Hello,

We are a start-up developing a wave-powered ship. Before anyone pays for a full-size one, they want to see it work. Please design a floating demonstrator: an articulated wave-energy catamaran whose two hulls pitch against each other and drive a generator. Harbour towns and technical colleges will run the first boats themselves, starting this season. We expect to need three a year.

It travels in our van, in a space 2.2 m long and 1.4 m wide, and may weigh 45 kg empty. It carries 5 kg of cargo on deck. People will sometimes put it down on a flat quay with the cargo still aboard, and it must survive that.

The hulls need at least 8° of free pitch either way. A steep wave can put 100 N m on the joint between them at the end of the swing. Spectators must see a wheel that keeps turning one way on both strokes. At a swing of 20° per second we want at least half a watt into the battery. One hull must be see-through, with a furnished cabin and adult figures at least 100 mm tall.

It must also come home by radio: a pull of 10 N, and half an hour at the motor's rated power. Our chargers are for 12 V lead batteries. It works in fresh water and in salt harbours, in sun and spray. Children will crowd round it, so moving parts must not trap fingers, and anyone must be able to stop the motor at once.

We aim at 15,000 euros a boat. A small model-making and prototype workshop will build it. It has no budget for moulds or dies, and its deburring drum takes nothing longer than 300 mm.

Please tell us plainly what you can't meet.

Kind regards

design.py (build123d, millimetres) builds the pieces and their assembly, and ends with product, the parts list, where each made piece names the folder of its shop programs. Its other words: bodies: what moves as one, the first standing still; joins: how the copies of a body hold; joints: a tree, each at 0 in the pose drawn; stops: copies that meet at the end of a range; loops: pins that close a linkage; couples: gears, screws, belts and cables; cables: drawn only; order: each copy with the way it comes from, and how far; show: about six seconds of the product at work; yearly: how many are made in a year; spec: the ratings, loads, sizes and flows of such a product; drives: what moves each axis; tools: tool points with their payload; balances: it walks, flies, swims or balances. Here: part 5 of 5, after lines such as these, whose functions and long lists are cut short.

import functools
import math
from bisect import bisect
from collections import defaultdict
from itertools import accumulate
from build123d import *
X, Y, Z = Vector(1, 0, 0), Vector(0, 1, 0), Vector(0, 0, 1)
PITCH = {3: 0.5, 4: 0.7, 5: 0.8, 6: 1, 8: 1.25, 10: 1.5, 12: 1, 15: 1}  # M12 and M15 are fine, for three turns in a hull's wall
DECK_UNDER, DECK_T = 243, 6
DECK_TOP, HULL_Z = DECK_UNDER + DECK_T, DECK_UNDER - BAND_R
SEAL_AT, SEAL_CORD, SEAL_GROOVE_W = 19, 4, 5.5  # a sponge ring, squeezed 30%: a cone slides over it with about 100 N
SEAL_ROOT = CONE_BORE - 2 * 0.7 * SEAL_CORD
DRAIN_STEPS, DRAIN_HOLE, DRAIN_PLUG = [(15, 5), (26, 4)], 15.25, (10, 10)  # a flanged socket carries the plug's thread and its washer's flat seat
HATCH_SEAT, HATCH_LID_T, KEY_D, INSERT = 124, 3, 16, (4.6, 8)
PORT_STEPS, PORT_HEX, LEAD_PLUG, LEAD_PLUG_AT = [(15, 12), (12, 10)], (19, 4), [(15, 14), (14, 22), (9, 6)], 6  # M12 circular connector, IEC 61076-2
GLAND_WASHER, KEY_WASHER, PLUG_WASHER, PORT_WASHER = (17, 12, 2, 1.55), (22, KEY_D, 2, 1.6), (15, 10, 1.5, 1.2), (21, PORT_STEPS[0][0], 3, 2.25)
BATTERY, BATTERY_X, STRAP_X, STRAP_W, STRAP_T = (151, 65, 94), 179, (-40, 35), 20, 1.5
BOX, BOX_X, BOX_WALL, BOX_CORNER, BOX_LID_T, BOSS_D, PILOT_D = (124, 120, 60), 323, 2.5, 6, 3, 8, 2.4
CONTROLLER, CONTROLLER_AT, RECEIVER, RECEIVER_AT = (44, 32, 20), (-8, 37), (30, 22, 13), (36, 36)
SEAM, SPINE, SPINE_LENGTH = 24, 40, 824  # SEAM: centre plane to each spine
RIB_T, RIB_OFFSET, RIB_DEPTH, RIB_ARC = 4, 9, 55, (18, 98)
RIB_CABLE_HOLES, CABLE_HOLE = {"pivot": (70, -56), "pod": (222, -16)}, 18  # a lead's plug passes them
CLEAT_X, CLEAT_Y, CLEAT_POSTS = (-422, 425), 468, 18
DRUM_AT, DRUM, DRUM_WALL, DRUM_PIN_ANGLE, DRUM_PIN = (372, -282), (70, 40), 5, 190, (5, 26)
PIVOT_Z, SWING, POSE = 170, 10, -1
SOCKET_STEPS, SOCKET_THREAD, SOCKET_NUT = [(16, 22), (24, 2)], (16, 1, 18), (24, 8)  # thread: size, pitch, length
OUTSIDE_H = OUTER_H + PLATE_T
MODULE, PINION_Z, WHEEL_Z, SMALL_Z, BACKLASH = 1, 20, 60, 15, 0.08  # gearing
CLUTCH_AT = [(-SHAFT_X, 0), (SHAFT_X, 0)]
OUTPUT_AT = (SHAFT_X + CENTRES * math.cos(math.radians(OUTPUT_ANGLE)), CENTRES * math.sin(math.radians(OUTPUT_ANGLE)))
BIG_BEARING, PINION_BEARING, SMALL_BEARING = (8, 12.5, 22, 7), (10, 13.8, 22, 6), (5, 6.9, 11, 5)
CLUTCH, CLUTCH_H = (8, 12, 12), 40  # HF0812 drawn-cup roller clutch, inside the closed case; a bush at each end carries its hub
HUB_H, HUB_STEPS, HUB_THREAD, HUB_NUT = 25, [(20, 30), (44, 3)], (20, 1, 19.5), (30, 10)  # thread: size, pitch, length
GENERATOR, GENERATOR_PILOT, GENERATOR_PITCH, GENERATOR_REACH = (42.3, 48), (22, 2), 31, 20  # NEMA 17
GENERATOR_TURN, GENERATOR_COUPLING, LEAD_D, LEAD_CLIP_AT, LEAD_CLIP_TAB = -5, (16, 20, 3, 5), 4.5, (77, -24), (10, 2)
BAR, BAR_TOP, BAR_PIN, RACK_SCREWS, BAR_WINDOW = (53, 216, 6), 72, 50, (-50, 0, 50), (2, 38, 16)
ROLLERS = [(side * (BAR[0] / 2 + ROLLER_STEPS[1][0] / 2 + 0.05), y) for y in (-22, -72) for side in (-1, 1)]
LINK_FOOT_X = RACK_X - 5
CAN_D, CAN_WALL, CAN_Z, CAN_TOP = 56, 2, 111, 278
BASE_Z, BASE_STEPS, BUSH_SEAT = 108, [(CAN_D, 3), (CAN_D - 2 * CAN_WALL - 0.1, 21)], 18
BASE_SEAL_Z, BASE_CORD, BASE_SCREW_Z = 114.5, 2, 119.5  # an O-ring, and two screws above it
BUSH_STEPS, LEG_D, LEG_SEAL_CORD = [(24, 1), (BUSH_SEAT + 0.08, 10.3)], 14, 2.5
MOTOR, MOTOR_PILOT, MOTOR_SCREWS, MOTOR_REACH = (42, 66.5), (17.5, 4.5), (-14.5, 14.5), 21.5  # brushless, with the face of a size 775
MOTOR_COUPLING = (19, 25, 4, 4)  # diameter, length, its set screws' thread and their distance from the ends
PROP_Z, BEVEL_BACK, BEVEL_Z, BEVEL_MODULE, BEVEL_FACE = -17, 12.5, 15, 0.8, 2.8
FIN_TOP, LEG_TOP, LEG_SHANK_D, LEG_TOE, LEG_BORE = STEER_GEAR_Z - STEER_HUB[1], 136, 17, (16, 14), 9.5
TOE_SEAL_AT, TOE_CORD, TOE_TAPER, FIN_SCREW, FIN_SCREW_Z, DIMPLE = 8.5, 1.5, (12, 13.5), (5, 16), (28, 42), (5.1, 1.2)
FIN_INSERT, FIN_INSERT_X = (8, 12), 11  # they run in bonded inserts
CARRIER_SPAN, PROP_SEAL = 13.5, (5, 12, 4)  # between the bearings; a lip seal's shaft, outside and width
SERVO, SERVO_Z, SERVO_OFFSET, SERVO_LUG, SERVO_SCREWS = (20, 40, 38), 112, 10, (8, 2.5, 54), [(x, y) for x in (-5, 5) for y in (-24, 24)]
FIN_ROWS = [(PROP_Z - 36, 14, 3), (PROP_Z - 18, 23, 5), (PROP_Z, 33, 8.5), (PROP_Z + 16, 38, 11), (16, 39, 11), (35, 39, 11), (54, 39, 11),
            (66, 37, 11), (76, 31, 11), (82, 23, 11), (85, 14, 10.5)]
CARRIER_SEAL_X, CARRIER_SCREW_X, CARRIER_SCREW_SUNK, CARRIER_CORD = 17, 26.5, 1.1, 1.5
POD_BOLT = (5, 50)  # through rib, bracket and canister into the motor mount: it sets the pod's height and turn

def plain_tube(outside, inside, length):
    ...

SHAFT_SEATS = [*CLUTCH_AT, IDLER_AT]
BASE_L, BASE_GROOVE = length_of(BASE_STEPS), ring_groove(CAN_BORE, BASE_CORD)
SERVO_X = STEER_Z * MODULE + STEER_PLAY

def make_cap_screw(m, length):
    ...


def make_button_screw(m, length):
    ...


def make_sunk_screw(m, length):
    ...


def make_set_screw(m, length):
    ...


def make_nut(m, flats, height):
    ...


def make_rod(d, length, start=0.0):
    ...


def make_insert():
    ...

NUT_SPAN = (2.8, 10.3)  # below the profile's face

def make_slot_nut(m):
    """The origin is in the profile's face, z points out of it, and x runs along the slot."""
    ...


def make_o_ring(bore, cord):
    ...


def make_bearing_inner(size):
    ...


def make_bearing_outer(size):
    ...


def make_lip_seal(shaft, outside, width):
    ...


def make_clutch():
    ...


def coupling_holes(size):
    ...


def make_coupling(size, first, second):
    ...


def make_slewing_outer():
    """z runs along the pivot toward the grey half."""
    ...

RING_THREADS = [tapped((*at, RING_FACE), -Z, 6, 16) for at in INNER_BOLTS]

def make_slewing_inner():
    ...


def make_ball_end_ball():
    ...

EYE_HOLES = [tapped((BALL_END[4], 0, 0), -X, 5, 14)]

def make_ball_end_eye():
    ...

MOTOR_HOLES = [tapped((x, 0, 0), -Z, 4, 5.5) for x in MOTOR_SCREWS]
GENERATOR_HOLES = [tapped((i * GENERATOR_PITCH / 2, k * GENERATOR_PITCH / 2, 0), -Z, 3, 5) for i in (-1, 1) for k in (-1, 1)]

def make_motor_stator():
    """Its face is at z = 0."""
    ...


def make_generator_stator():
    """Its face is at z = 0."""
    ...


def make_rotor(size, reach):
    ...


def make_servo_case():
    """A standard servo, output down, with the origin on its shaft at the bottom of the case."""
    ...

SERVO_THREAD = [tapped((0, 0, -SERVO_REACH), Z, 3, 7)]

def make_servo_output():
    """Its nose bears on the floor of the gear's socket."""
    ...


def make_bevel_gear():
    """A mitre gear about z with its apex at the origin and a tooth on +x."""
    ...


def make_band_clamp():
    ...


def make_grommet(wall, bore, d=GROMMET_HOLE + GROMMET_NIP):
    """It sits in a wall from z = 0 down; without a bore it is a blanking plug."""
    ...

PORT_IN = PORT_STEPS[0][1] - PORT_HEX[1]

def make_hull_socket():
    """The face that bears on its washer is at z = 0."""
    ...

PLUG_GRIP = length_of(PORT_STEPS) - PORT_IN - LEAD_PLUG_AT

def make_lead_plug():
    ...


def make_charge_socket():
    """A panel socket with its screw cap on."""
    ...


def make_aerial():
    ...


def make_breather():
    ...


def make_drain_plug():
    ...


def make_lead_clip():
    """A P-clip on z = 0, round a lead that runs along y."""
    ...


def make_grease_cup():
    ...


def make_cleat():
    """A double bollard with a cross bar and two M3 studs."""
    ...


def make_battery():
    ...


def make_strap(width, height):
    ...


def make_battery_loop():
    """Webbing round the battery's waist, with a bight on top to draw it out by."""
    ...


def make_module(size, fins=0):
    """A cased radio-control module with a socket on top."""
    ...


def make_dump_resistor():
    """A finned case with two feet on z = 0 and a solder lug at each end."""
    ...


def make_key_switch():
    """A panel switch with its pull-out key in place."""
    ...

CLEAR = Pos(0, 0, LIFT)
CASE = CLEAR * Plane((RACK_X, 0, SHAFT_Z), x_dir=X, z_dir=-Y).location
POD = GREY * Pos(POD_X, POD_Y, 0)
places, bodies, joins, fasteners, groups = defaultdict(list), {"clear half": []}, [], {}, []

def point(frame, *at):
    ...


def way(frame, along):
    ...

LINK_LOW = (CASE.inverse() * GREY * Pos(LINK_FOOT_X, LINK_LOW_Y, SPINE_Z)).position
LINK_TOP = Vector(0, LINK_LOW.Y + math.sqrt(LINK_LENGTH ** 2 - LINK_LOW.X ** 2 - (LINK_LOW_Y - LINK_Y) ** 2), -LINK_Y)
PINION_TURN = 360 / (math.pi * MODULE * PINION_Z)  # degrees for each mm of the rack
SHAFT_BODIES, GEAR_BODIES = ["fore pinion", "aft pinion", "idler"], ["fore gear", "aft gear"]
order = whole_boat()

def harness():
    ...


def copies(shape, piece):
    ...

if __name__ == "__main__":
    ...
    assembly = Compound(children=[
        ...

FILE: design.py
        *copies(make_rod(DRUM_PIN[0], DRUM_PIN[1] + DECK_T), "Drum pin"),  # Drum pin
        *copies(make_insert(), "Thread insert"),  # Thread insert
        *copies(plain_tube(FIN_INSERT[0], FIN_SCREW[0], FIN_INSERT[1]), "Fin insert"),  # Fin insert
        *copies(make_slot_nut(5), "Slot nut M5"),  # Slot nut M5
        *copies(make_slot_nut(6), "Slot nut M6"),  # Slot nut M6
        *copies(make_o_ring(SEAL_ROOT, SEAL_CORD), "Cone O ring"),  # Cone O ring
        *copies(make_o_ring(13.5, LEG_SEAL_CORD), "Leg O ring"),  # Leg O ring
        *copies(make_o_ring(17.5, CARRIER_CORD), "Carrier O ring"),  # Carrier O ring
        *copies(make_o_ring(48, BASE_CORD), "Base O ring"),  # Base O ring
        *copies(make_o_ring(13.5, TOE_CORD), "Fin O ring"),  # Fin O ring
        *copies(make_bearing_outer(BIG_BEARING), "Bearing 608 outer"),  # Bearing 608 outer
        *copies(make_bearing_inner(BIG_BEARING), "Bearing 608 inner"),  # Bearing 608 inner
        *copies(make_bearing_outer(PINION_BEARING), "Bearing 6900 outer"),  # Bearing 6900 outer
        *copies(make_bearing_inner(PINION_BEARING), "Bearing 6900 inner"),  # Bearing 6900 inner
        *copies(make_bearing_outer(SMALL_BEARING), "Bearing 685 outer"),  # Bearing 685 outer
        *copies(make_bearing_inner(SMALL_BEARING), "Bearing 685 inner"),  # Bearing 685 inner
        *copies(make_lip_seal(12, 22, 5), "Wheel seal"),  # Wheel seal
        *copies(make_lip_seal(*PROP_SEAL), "Shaft seal"),  # Shaft seal
        *copies(make_clutch(), "One way clutch"),  # One way clutch
        *copies(make_coupling(GENERATOR_COUPLING, 5, 6), "Generator coupling"),  # Generator coupling
        *copies(make_coupling(MOTOR_COUPLING, 5, 5), "Motor coupling"),  # Motor coupling
        *copies(make_slewing_outer(), "Slewing ring outer"),  # Slewing ring outer
        *copies(make_slewing_inner(), "Slewing ring inner"),  # Slewing ring inner
        *copies(make_ball_end_eye(), "Ball end eye"),  # Ball end eye
        *copies(make_ball_end_ball(), "Ball end ball"),  # Ball end ball
        *copies(make_generator_stator(), "Generator stator"),  # Generator stator
        *copies(make_rotor(GENERATOR, GENERATOR_REACH), "Generator rotor"),  # Generator rotor
        *copies(make_motor_stator(), "Motor stator"),  # Motor stator
        *copies(make_rotor(MOTOR, MOTOR_REACH), "Motor rotor"),  # Motor rotor
        *copies(make_servo_case(), "Servo case"),  # Servo case
        *copies(make_servo_output(), "Servo output"),  # Servo output
        *copies(make_bevel_gear(), "Bevel gear"),  # Bevel gear
        *copies(make_band_clamp(), "Band clamp"),  # Band clamp
        *copies(make_lead_clip(), "Lead clip"),  # Lead clip
        *copies(plain_tube(*GLAND_WASHER[:3]), "Gland washer"),  # Gland washer
        *copies(plain_tube(*PLUG_WASHER[:3]), "Plug washer"),  # Plug washer
        *copies(plain_tube(*KEY_WASHER[:3]), "Key washer"),  # Key washer
        *copies(plain_tube(*PORT_WASHER[:3]), "Socket washer"),  # Socket washer
        *copies(make_breather(), "Breather"),  # Breather
        *copies(make_grommet(CAN_WALL + 0.6, 6), "Pod grommet"),  # Pod grommet
        *copies(make_grommet(RIB_T, 14, CABLE_HOLE), "Rib grommet"),  # Rib grommet
        *copies(make_grommet(CAN_WALL + 0.6, 0), "Access plug"),  # Access plug
        *copies(make_hull_socket(), "Hull socket"),  # Hull socket
        *copies(make_lead_plug(), "Lead plug"),  # Lead plug
        *copies(make_charge_socket(), "Charge socket"),  # Charge socket
        *copies(make_aerial(), "Aerial"),  # Aerial
        *copies(make_drain_plug(), "Drain plug"),  # Drain plug
        *copies(make_grease_cup(), "Grease cup"),  # Grease cup
        *copies(make_cleat(), "Cleat"),  # Cleat
        *copies(make_battery(), "Battery"),  # Battery
        *copies(make_strap(*BATTERY[1:]), "Battery strap"),  # Battery strap
        *copies(make_battery_loop(), "Battery loop"),  # Battery loop
        *copies(make_strap(BOX[1], BOX[2] + BOX_LID_T), "Box strap"),  # Box strap
        *copies(make_module(CONTROLLER, 6), "Speed controller"),  # Speed controller
        *copies(make_module(RECEIVER), "Receiver"),  # Receiver
        *copies(make_key_switch(), "Key switch"),  # Key switch
        *copies(make_dump_resistor(), "Dump resistor"),  # Dump resistor
        *copies(make_nut(KEY_D, 20, 3), "Panel nut"),  # Panel nut
        *copies(make_button_screw(3, 5), "Button screw M3x5"),  # Button screw M3x5
        *copies(make_button_screw(3, 8), "Button screw M3x8"),  # Button screw M3x8
        *copies(make_button_screw(3, 10), "Button screw M3x10"),  # Button screw M3x10
        *copies(make_button_screw(3, 12), "Button screw M3x12"),  # Button screw M3x12
        *copies(make_button_screw(4, 6), "Button screw M4x6"),  # Button screw M4x6
        *copies(make_button_screw(4, 8), "Button screw M4x8"),  # Button screw M4x8
        *copies(make_button_screw(4, 10), "Button screw M4x10"),  # Button screw M4x10
        *copies(make_button_screw(4, 16), "Button screw M4x16"),  # Button screw M4x16
        *copies(make_button_screw(4, 25), "Button screw M4x25"),  # Button screw M4x25
        *copies(make_button_screw(4, 45), "Button screw M4x45"),  # Button screw M4x45
        *copies(make_button_screw(5, 10), "Button screw M5x10"),  # Button screw M5x10
        *copies(make_button_screw(5, 16), "Button screw M5x16"),  # Button screw M5x16
        *copies(make_button_screw(5, 25), "Button screw M5x25"),  # Button screw M5x25
        *copies(make_button_screw(5, 35), "Button screw M5x35"),  # Button screw M5x35
        *copies(make_button_screw(6, 18), "Button screw M6x18"),  # Button screw M6x18
        *copies(make_button_screw(6, 40), "Button screw M6x40"),  # Button screw M6x40
        *copies(make_cap_screw(3, 12), "Cap screw M3x12"),  # Cap screw M3x12
        *copies(make_cap_screw(4, 8), "Cap screw M4x8"),  # Cap screw M4x8
        *copies(make_cap_screw(5, 25), "Cap screw M5x25"),  # Cap screw M5x25
        *copies(make_cap_screw(*POD_BOLT), "Cap screw M5x50"),  # Cap screw M5x50
        *copies(make_cap_screw(6, 12), "Cap screw M6x12"),  # Cap screw M6x12
        *copies(make_cap_screw(6, 16), "Cap screw M6x16"),  # Cap screw M6x16
        *copies(make_cap_screw(6, 20), "Cap screw M6x20"),  # Cap screw M6x20
        *copies(make_cap_screw(6, 25), "Cap screw M6x25"),  # Cap screw M6x25
        *copies(make_cap_screw(8, 25), "Cap screw M8x25"),  # Cap screw M8x25
        *copies(make_set_screw(3, 5), "Set screw M3x5"),  # Set screw M3x5
        *copies(make_set_screw(4, 5), "Set screw M4x5"),  # Set screw M4x5
        *copies(make_set_screw(4, 6), "Set screw M4x6"),  # Set screw M4x6
        *copies(make_set_screw(*FIN_SCREW), "Set screw M5x16"),  # Set screw M5x16
        *copies(make_sunk_screw(3, 6), "Sunk screw M3x6"),  # Sunk screw M3x6
        *copies(make_sunk_screw(3, 10), "Sunk screw M3x10"),  # Sunk screw M3x10
        *copies(make_sunk_screw(3, 12), "Sunk screw M3x12"),  # Sunk screw M3x12
        *copies(make_sunk_screw(3, 16), "Sunk screw M3x16"),  # Sunk screw M3x16
        *copies(make_sunk_screw(4, 12), "Sunk screw M4x12"),  # Sunk screw M4x12
    ])

ALUMINIUM, SHEET_ALUMINIUM, PROFILE, STAINLESS = "aluminium 6061-T6", "aluminium 5052-H32", "aluminium 6063-T6", "stainless steel 316"
NITRILE = {"finish": "black rubber", "material": "rubber NBR"}
SLEWING_RING, BALL_JOINT = "sealed stainless slewing ring bearing 120 x 36 x 34", "rod end ball joint M5 female"
GENERATOR_NAME = "two-phase magnet generator: sealed NEMA 17 hybrid, IP65, 42 x 48, 1.3 A"
MOTOR_NAME = "closed brushless DC motor 42 x 66, 12 V 80 W, 4700 rpm, 0.15 ohm"
SERVO_NAME = "waterproof standard servo, 1.9 N m at 5 V, 180 degrees"


def made(folder, material, finish):
    return {"folder": folder, "material": material, "finish": finish}


def bought(name, finish="stainless steel", material=STAINLESS, **more):
    return {"bought": name, "finish": finish, "material": material, **more}


def thread(m, start, end, male=False, x=0.0, pitch=None):
    return {"male": male, "d": m, "pitch": pitch or PITCH[m], "from": [x, 0, start], "to": [x, 0, end]}


def threads_of(holes):
    return [{**thread(h["tap"], 0, 0), "from": list(h["at"]), "to": list(h["at"] + h["along"] * h["tap_depth"])} for h in holes]


def hinge(name, on, frame, at, axis, moves=None, **more):
    return {"name": name, "type": "hinge", "on": on, "moves": moves or name, "at": point(frame, at), "axis": way(frame, axis), **more}


def stroke(swing, travelled):
    """A wave swings the hulls to that angle; the wheel has turned on by all the degrees of swing so far."""
    return {"hull pivot": swing, "flywheel": round(travelled * math.radians(-LINK_FOOT_X) * PINION_TURN * WHEEL_Z / SMALL_Z)}


product = {
    "name": "Articulated wave-energy catamaran, floating demonstrator",
    "yearly": 3,
    "pieces": {
        "Clear tube": made("clear_tube", "acrylic", "clear"),
        "Grey tube": made("grey_tube", "PVC", "#8d9199 plastic"),
        "End band": made("end_band", "ABS", "#9fb0bb paint"),
        "Frame band": made("frame_band", "ABS", "#9fb0bb paint"),
        "Hull strap": made("frame_band", "ABS", "black paint"),
        "Bow top": made("bow_top", "resin", "#f04a14 paint"),
        "Bow bottom": made("bow_bottom", "resin", "#f04a14 paint"),
        "Bow screen": made("bow_screen", "resin", "clear"),
        "Bow dark screen": made("bow_screen", "resin", "#3a2c30 plastic"),

        "Stern top": made("stern_top", "resin", "#f04a14 paint"),
        "Stern bottom": made("stern_bottom", "resin", "#f04a14 paint"),
        "Stern screen": made("stern_screen", "resin", "clear"),
        "Stern dark screen": made("stern_screen", "resin", "#3a2c30 plastic"),
        "Bulkhead": made("bulkhead", "ABS", "grey plastic"),
        "Door bulkhead": made("door_bulkhead", "ABS", "#f0643c plastic"),
        "Door pane": made("door_pane", "acrylic", "#404858 plastic"),
        "Partition": made("partition", "ABS", "#dcc8b8 plastic"),
        "Hull frame": made("hull_frame", "ABS", "grey plastic"),
        "Door": made("door", "ABS", "#e2cfc4 plastic"),
        "Door knob": made("door_knob", ALUMINIUM, "aluminium"),
        "End floor": made("end_floor", "ABS", "#e85a28 plastic"),
        "Galley floor": made("cabin_floor", "ABS", "#c8c6c4 plastic"),
        "Cabin floor": made("cabin_floor", "ABS", "#d2b48c plastic"),
        "Middle floor": made("middle_floor", "ABS", "#d2b48c plastic"),
        "Battery tray": made("battery_tray", "ABS", "grey plastic"),
        "Battery shelf": made("battery_shelf", "ASA", "light grey plastic"),
        "Galley": made("galley", "resin", "#3f8fcf paint"),
        "Cupboard door": made("cupboard_door", "ABS", "white plastic"),
        "Table": made("table", "resin", "#e8a060 paint"),
        "Chair": made("chair", "resin", "#e88838 paint"),
        "Locker": made("locker", "resin", "white paint"),
        "Man": made("man", "resin", "#f0e4e0 paint"),
        "Captain": made("man", "resin", "#39425e paint"),
        "Woman": made("woman", "resin", "#7fa6d0 paint"),
        "Girl": made("girl", "resin", "#dc9c84 paint"),
        "Child": made("child", "resin", "#e0b8a8 paint"),
        "Dolphin": made("dolphin", "resin", "#6c8cac paint"),
        "Hatch frame": made("hatch_frame", "resin", "#8d9199 paint"),
        "Hatch gasket": made("hatch_gasket", "foam", "black rubber"),
        "Hatch lid": made("hatch_lid", SHEET_ALUMINIUM, "#8d9199 paint"),
        "Box": made("box", "ASA", "light grey plastic"),
        "Box lid": made("box_lid", "acrylic", "clear"),
        "Power board": made("power_board", "FR4", "green plastic"),
        "Spine": made("spine", PROFILE, "aluminium"),
        "End rib": made("end_rib", SHEET_ALUMINIUM, "#8c1018 paint"),
        "Pod rib": made("pod_rib", SHEET_ALUMINIUM, "#8c1018 paint"),
        "Centre rib": made("centre_rib", SHEET_ALUMINIUM, "#8c1018 paint"),
        "Saddle": made("saddle", SHEET_ALUMINIUM, "#8c1018 paint"),
        "Corner bracket": made("corner_bracket", PROFILE, "aluminium"),
        "Deck clip": made("deck_clip", PROFILE, "aluminium"),
        "Clear deck": made("clear_deck", "plywood", "#f4763c paint"),
        "Grey deck": made("grey_deck", "plywood", "#f4763c paint"),
        "Clear rail": made("clear_rail", PROFILE, "#f8d410 paint"),
        "Grey rail": made("grey_rail", PROFILE, "#e8e0d0 paint"),
        "Ball knob": made("ball_knob", STAINLESS, "stainless steel"),
        "Deck button": made("deck_button", "PVC", "#f05a14 plastic"),
        "Deck drum": made("deck_drum", "PVC", "#f8d410 plastic"),
        "Skylight": made("skylight", "resin", "#f4763c paint"),
        "Seam cover": made("seam_cover", "plywood", "#f8702c paint"),
        "Step": made("step", SHEET_ALUMINIUM, "aluminium"),
        "Lock pin": made("lock_pin", STAINLESS, "stainless steel"),
        "Outer race plate": made("outer_race_plate", ALUMINIUM, "aluminium"),
        "Inner race plate": made("inner_race_plate", ALUMINIUM, "aluminium"),
        "Stop post": made("stop_post", ALUMINIUM, "aluminium"),
        "Stop sleeve": made("stop_sleeve", "rubber EPDM", "black rubber"),
        "Stop block": made("stop_block", ALUMINIUM, "aluminium"),
        "Pin lug": made("pin_lug", PROFILE, "aluminium"),
        "Socket lug": made("socket_lug", PROFILE, "aluminium"),
        "Lock socket": {**made("lock_socket", ALUMINIUM, "aluminium"), "threads": [thread(SOCKET_THREAD[0], 0, SOCKET_THREAD[2], True, pitch=SOCKET_THREAD[1])]},
        "Inner plate": made("inner_plate", ALUMINIUM, "#d82830 paint"),
        "Outer plate": made("outer_plate", ALUMINIUM, "#c8a050 paint"),
        "Post": made("post", ALUMINIUM, "aluminium"),
        "Low hood": made("low_hood", SHEET_ALUMINIUM, "#b01820 paint"),
        "High hood": made("high_hood", SHEET_ALUMINIUM, "#b01820 paint"),
        "Upright": made("upright", SHEET_ALUMINIUM, "#b01820 paint"),
        "Gear cover": made("gear_cover", ALUMINIUM, "#d82830 paint"),
        "Nameplate": made("nameplate", "ABS", "black plastic"),
        "Cap plate": made("cap_plate", SHEET_ALUMINIUM, "aluminium"),
        "Strap plate": made("strap_plate", SHEET_ALUMINIUM, "aluminium"),
        "Foot angle": made("foot_angle", PROFILE, "aluminium"),
        "Pillar": made("pillar", ALUMINIUM, "aluminium"),
        "Rack bar": made("rack_bar", ALUMINIUM, "aluminium"),
        "Rack": made("rack", STAINLESS, "stainless steel"),
        "Roller": made("roller", "acetal (POM)", "white plastic"),
        "Roller sleeve": made("roller_sleeve", STAINLESS, "stainless steel"),
        "Link foot": made("link_foot", STAINLESS, "stainless steel"),
        "Clutch bush": made("clutch_bush", "phosphor bronze", "bronze"),
        "Clutch shaft": made("clutch_shaft", "bearing steel 100Cr6", "steel"),
        "Clutch hub": {**made("clutch_hub", STAINLESS, "stainless steel"), "threads": [thread(HUB_THREAD[0], 0, HUB_THREAD[2], True, pitch=HUB_THREAD[1])]},
        "Slip washer": made("slip_washer", STAINLESS, "stainless steel"),
        "Drive gear": made("drive_gear", "acetal (POM)", "white plastic"),
        "Idler": made("idler", STAINLESS, "stainless steel"),
        "Output shaft": made("output_shaft", STAINLESS, "stainless steel"),
        "Cartridge": made("cartridge", ALUMINIUM, "aluminium"),
        "Flywheel": made("flywheel", STAINLESS, "#fbe814 paint"),
        "Wheel block": made("wheel_block", ALUMINIUM, "#e04040 paint"),
        "Wheel back": made("wheel_back", SHEET_ALUMINIUM, "aluminium"),
        "Wheel guard": made("wheel_guard", "resin", "clear"),
        "Canister": made("canister", PROFILE, "aluminium"),
        "Pod cap": made("pod_cap", ALUMINIUM, "#a81828 paint"),
        "Pod base": made("pod_base", ALUMINIUM, "aluminium"),
        "Leg bush": made("leg_bush", "acetal (POM)", "black plastic"),
        "Motor mount": made("motor_mount", ALUMINIUM, "aluminium"),
        "Leg": made("leg", STAINLESS, "stainless steel"),
        "Leg gear": made("leg_gear", STAINLESS, "stainless steel"),
        "Servo gear": made("servo_gear", "brass C360", "brass"),
        "Drive shaft": made("drive_shaft", STAINLESS, "stainless steel"),
        "Propeller shaft": made("propeller_shaft", STAINLESS, "stainless steel"),
        "Carrier": made("carrier", STAINLESS, "stainless steel"),
        "Fin": made("fin", "resin", "#ff6410 paint"),
        "Propeller": made("propeller", "resin", "#ff6410 paint"),
        "Pod bracket": made("pod_bracket", "ASA", "white plastic"),
        "Pinion": made("pinion", "phosphor bronze", "bronze"),
        "Seam guard": made("seam_guard", SHEET_ALUMINIUM, "#b01820 paint"),
        "Upright lid": made("upright_lid", "ASA", "#b01820 plastic"),
        "Bar trough": made("bar_trough", "ASA", "#b01820 plastic"),
        "Drain socket": made("drain_socket", STAINLESS, "stainless steel"),
        "Floor block": made("floor_block", "PVC", "#dcc8b8 plastic"),
        "Bow fairlead": made("bow_fairlead", "resin", "#f04a14 paint"),
        "Stern stud": made("stern_stud", "resin", "#f04a14 paint"),
        "Tapping screw": bought("TAPPING 2.9x9.5"),
        "Nut M3": bought("ISO4032 M3"),
        "Thin nut M5": bought("ISO4035 M5"),
        "Washer M5": bought("ISO7089 M5"),
        "E clip": bought("DIN6799 6"),
        "Link rod": bought("ROD M5x100"),
        "Disc spring": bought("disc spring EN 16983 C 40 x 20.4 x 1", material="stainless spring steel 301", flexible=True),
        "Hub nut": bought("ISO4035 M20x1"),
        "Socket nut": bought("ISO4035 M16x1"),
        "Filler washer": bought("NYLON M3", "white plastic", "PA6"),
        "Roller washer": bought("thick washer DIN 7349, 5.3 x 15 x 2"),
        "Leg circlip": bought("circlip DIN 471, 14 x 1", material="stainless spring steel 301", flexible=True),
        "Propeller pin": bought("ISO2338 2x14"),
        "Drum pin": bought("ISO2338 5x32"),
        "Thread insert": bought("knurled brass insert M3 x 8", "brass", "brass C360", threads=[thread(3, 0, INSERT[1])]),
        "Fin insert": bought("knurled stainless insert M5 x 12", threads=[thread(FIN_SCREW[0], 0, FIN_INSERT[1])]),
        "Slot nut M5": bought("slot 8 sliding nut M5", threads=[thread(5, -NUT_SPAN[0], -NUT_SPAN[1])]),
        "Slot nut M6": bought("slot 8 sliding nut M6", threads=[thread(6, -NUT_SPAN[0], -NUT_SPAN[1])]),
        "Cone O ring": bought("closed-cell EPDM sponge O-ring 227 x 4", "black rubber", "foam"),
        "Leg O ring": bought("ORING 13.5x2.5", **NITRILE),
        "Carrier O ring": bought("ORING 17.5x1.5", **NITRILE),
        "Base O ring": bought("ORING 48x2", **NITRILE),
        "Fin O ring": bought("ORING 13.5x1.5", **NITRILE),
        "Bearing 608 outer": bought("BEARING 608"),
        "Bearing 608 inner": bought("BEARING 608"),
        "Bearing 6900 outer": bought("BEARING 6900"),
        "Bearing 6900 inner": bought("BEARING 6900"),
        "Bearing 685 outer": bought("BEARING 685"),
        "Bearing 685 inner": bought("BEARING 685"),
        "Wheel seal": bought("radial lip seal 12 x 22 x 5", grams=3, **NITRILE),
        "Shaft seal": bought("radial lip seal 5 x 12 x 4", grams=1, **NITRILE),
        "One way clutch": bought("drawn-cup roller clutch HF0812, 8 x 12 x 12, 3.1 N m", grams=4),
        "Generator coupling": bought("beam coupling 16 x 20, bores 5 and 6", "aluminium", "aluminium", grams=9, threads=threads_of(coupling_holes(GENERATOR_COUPLING))),
        "Motor coupling": bought("beam coupling 19 x 25, bores 5 and 5", "aluminium", "aluminium", grams=15, threads=threads_of(coupling_holes(MOTOR_COUPLING))),
        "Slewing ring outer": bought(SLEWING_RING, grams=1150),
        "Slewing ring inner": bought(SLEWING_RING, grams=850, threads=threads_of(RING_THREADS)),
        "Ball end eye": bought(BALL_JOINT, grams=14, threads=threads_of(EYE_HOLES)),
        "Ball end ball": bought(BALL_JOINT, grams=4),
        "Generator stator": bought(GENERATOR_NAME, "black paint", "steel", grams=260, threads=threads_of(GENERATOR_HOLES)),
        "Generator rotor": bought(GENERATOR_NAME, grams=50),
        "Motor stator": bought(MOTOR_NAME, "zinc steel", "steel", grams=220, threads=threads_of(MOTOR_HOLES)),
        "Motor rotor": bought(MOTOR_NAME, grams=120),
        "Servo case": bought(SERVO_NAME, "black plastic", "PA6-GF30", grams=56),
        "Servo output": bought(SERVO_NAME, grams=4, threads=threads_of(SERVO_THREAD)),
        # The rated 0.14 N m give 560 MPa on the flanks, 810 with shock and overhang; hardened and in oil they bear 1150.
        "Bevel gear": bought("mitre bevel gear, module 0.8, 15 teeth, bore 4, teeth induction-hardened to 52 HRC", "blackened steel", "steel C45", grams=4),
        "Band clamp": bought("black-coated stainless band clamp, ball-lock tie 4.6 x 300", "black paint", grams=4, flexible=True),
        "Lead clip": bought("nylon P-clip for a 4.5 cable, M4", "black plastic", "PA6", grams=1),
        "Gland washer": bought("rubber sealing washer 12 x 17 x 2", **NITRILE),
        "Plug washer": bought("rubber sealing washer 10 x 15 x 1.5", **NITRILE),
        "Key washer": bought("rubber sealing washer 16 x 22 x 2", **NITRILE),
        "Breather": bought("membrane breather plug M12 x 1, IP68", "black plastic", "PA6", grams=3, threads=[thread(12, 0, -8, male=True)]),
        "Socket washer": bought("rubber sealing washer 15 x 21 x 3", **NITRILE),
        "Pod grommet": bought("grommet for a 9 hole in 2.5 sheet", **NITRILE),
        "Rib grommet": bought("split grommet for an 18 hole in 4 sheet", **NITRILE),
        "Access plug": bought("blanking grommet for a 9 hole", **NITRILE),
        "Hull socket": bought("keyed M12 panel socket with flying leads, IP68, 12 A, mounting thread M15 x 1", grams=22,
                              threads=[thread(PORT_STEPS[0][0], 0, -PORT_IN, True), thread(PORT_STEPS[1][0], LEAD_PLUG_AT, LEAD_PLUG_AT + PLUG_GRIP, True, pitch=1)]),
        "Lead plug": bought("keyed M12 cable plug, IP68, 12 A", "black plastic", "PA6", grams=16, threads=[thread(PORT_STEPS[1][0], 0, PLUG_GRIP, pitch=1)]),
        "Charge socket": bought("sealed two-pole charging socket with screw cap, 12 V 5 A", "black plastic", "PA6", grams=12, threads=[thread(KEY_D, 0, -12, True, pitch=1)]),
        "Aerial": bought("self-adhesive dipole aerial 2.4 GHz, 80 x 12, with 400 of coaxial lead", "black plastic", "ABS", grams=4),
        "Drain plug": bought("nylon drain plug M10", "white plastic", "PA6", threads=[thread(DRAIN_PLUG[0], 0, -DRAIN_PLUG[1], male=True)]),
        "Grease cup": bought("grease cup M4", threads=[thread(4, 0, -6, male=True)]),
        "Cleat": bought("model boat double bollard 34 long, two M3 studs", threads=[thread(3, 0, -10, True, k * CLEAT_POSTS / 2) for k in (-1, 1)]),
        "Battery": bought("sealed lead battery 12 V 7 Ah", "dark grey plastic", "ABS", grams=2200),
        "Battery strap": bought("hook and loop strap 20 x 450", "black fabric", "fabric", grams=9),
        "Battery loop": bought("webbing carrying strap 20 x 400", "black fabric", "fabric", grams=8),
        "Box strap": bought("hook and loop strap 20 x 500", "black fabric", "fabric", grams=10),
        "Speed controller": bought("reversing speed controller 12 V 30 A for brushless motors, stops on stall and on loss of signal", "black plastic", "ABS", grams=45),
        "Receiver": bought("radio receiver 2.4 GHz 5 V with fail-safe and aerial socket", "black plastic", "ABS", grams=10),
        "Key switch": bought("sealed stop switch with pull-out key 12 V 20 A", "red plastic", "PA6", grams=18, threads=[thread(KEY_D, 0, -12, True, pitch=1)]),
        "Dump resistor": bought("aluminium-clad wirewound resistor 8.2 ohm, rated 50 W", "#c8a040 paint", "aluminium", grams=32),
        "Panel nut": bought("panel nut M16 x 1", "black plastic", "PA6", threads=[thread(KEY_D, 0, 3, pitch=1)]),
        **{piece: bought(name) for piece, name in fasteners.items()},
    },
    "bodies": bodies,
    "joins": joins,
    "joints": [
        hinge("hull pivot", "clear half", CLEAR, (0, 0, PIVOT_Z), Y, "grey half", range=[-SWING - POSE, SWING - POSE], holds_by="load"),
        {"name": "rack", "type": "slide", "on": "clear half", "moves": "rack bar", "at": point(CASE, 0, 0, -BAR[2] / 2), "axis": way(CASE, Y)},
        hinge("link", "rack bar", CASE, LINK_TOP, Z),  # a ball end
        *(hinge(f"roller {k + 1}", "clear half", CASE, (*at, -BAR[2] / 2), Z) for k, at in enumerate(ROLLERS)),
        *(hinge(name, "clear half", CASE, (*at, CLUTCH_H + CLUTCH[2] / 2), Z) for name, at in zip(GEAR_BODIES, CLUTCH_AT)),
        *(hinge(name, "clear half", CASE, (*at, SEAM), Z) for name, at in zip(SHAFT_BODIES, SHAFT_SEATS)),
        hinge("flywheel", "clear half", CASE, (*OUTPUT_AT, OUTSIDE_H), Z),
        hinge("steering", "grey half", POD, (0, 0, BASE_Z + BASE_L / 2), Z, "leg", range=[-90, 90]),
        hinge("servo horn", "grey half", POD, (SERVO_X, 0, SERVO_Z), Z),
        hinge("propeller", "leg", POD, (CARRIER_SCREW_X, 0, PROP_Z), X),
        hinge("drive shaft", "leg", POD, (0, 0, LEG_TOP), Z),
    ],
    "stops": [{"joint": "hull pivot", "at": k * SWING - POSE, "between": [f"Stop block-{n}", f"Stop sleeve-{n}"]} for n, k in ((1, -1), (2, 1))],
    "loops": [{"between": ["link", "grey half"], "type": "ball", "at": point(CASE, LINK_LOW), "axis": way(CASE, Z)}],
    # The aft clutch grips as the bar rises and the fore one as it falls, so the rack drives the wheel one way, 23 degrees for each mm;
    "couples": [
        {"follows": "fore pinion", "drive": "rack", "ratio": PINION_TURN, "between": ["Pinion-1", "Rack-1"]},
        {"follows": "aft pinion", "drive": "rack", "ratio": -PINION_TURN, "between": ["Pinion-2", "Rack-2"]},
        *({"follows": f"roller {n}", "drive": "rack", "between": [f"Roller-{n}", "Rack bar-1"], "friction": True}
          for n in (1, 2, 3, 4)),  # only the rollers that the bar leans on turn
        {"follows": "aft gear", "drive": "flywheel", "ratio": -SMALL_Z / WHEEL_Z, "between": ["Drive gear-2", "Output shaft-1"]},
        {"follows": "idler", "drive": "aft gear", "ratio": -WHEEL_Z / SMALL_Z, "between": ["Idler-1", "Drive gear-2"]},
        {"follows": "fore gear", "drive": "idler", "ratio": -SMALL_Z / WHEEL_Z, "between": ["Drive gear-1", "Idler-1"]},
        {"follows": "servo horn", "drive": "steering", "ratio": -1, "between": ["Servo gear-1", "Leg gear-1"]},
        {"follows": "drive shaft", "drive": "propeller", "ratio": -1, "between": ["Bevel gear-1", "Bevel gear-2"]},
    ],
    "drives": [
        {"joint": "steering", "by": ["Servo case-1", "Servo output-1"], "rated": 1, "peak": 1.9, "speed": 300, "brake": False},
        # Tied up, the propeller takes 0.1 N m at 4300 rpm and pushes with 17 N. At its rated torque the motor loses 10 W, which warm the can by 22 K.
        {"joint": "propeller", "by": ["Motor stator-1", "Motor rotor-1"], "rated": 0.14, "peak": 0.3, "speed": 24000, "brake": False, "with": "steering"},
    ],
    "tools": [{"on": "Clear deck-1", "at": point(CLEAR, 0, -250, DECK_TOP), "payload_kg": 5}],
    "balances": True,  # it floats
    # Rails: 12 V, 15 A from the battery, through the board's fuse and the stop key; 5 V, 3 A from the board's regulator, behind the key;
    #        3 to 13 V, 1 A from the generator, through the board's rectifier and charger into the battery at 13.8 V.
    # Generator, about 1 W into the battery at 460 rpm and 3 W at 920: rectifier input J4, 4 x 0.34 mm2 through the slewing ring to hull socket 1.
    # Dump resistor, 1.6 A: J7, 2 x 0.5 mm2. With the battery full, a switch on the board lays it across the rectifier at 13.5 V and lifts it at 13.1 V;
    #        it takes up to 22 W, more than the generator gives, with the stop key in or out.
    # Propeller motor, 6.2 A, 13 A at its peak: speed controller, 3 x 1 mm2 to hull socket 2; the controller hangs on J3.
    #        It cuts a jammed motor off; if it failed, 12 V over 0.22 ohm give 55 A, which blow the 15 A fuse within a second.
    # Steering servo with its own potentiometer, 2.5 A at most: receiver channel 1, three-core lead to hull socket 3; the receiver hangs on J5.
    # Stop key: J2, 2 x 1.5 mm2; pulling it cuts motor and servo. Battery: J1, two 1.5 mm2 wires. Throttle: receiver channel 2.
    # Charging socket, 2 A: J6, behind the fuse. Aerial: coaxial lead to the receiver. Each hull socket has a keying of its own.
    # No plug fits another's socket: J1 is an XT60, J2 a Mega-Fit, J3 an XT30, J4 a JST XH, J5 a Micro-Fit, J6 a JST VH and J7 a 3.81 terminal plug.
    "cables": harness(),
    "order": order,
    "show": [
        {"move": {**stroke(9, 9), "propeller": 720}, "seconds": 1, "steady": True},
        {"move": {**stroke(-7, 25), "steering": 70, "propeller": 2160}, "seconds": 1.7, "steady": True},
        {"move": {**stroke(9, 41), "steering": -70, "propeller": 3600}, "seconds": 1.7, "steady": True},
        {"move": {**stroke(-7, 57), "steering": 0, "propeller": 5040}, "seconds": 1.7, "steady": True},
        {"move": {**stroke(0, 64), "propeller": 5760}, "seconds": 0.8, "steady": True},
    ],
    # Set down off its trestles, with cargo, the boat puts about 260 N on the skeg.
    "spec": {"grams": 41000, "volts": 12, "loads": [{"joint": "hull pivot", "newton_metres": 100},
                                                    {"on": "Fin-1", "newtons": 260, "way": [0, 0, 1], "at": point(POD, 0, 0, FIN_ROWS[0][0])}]},
}
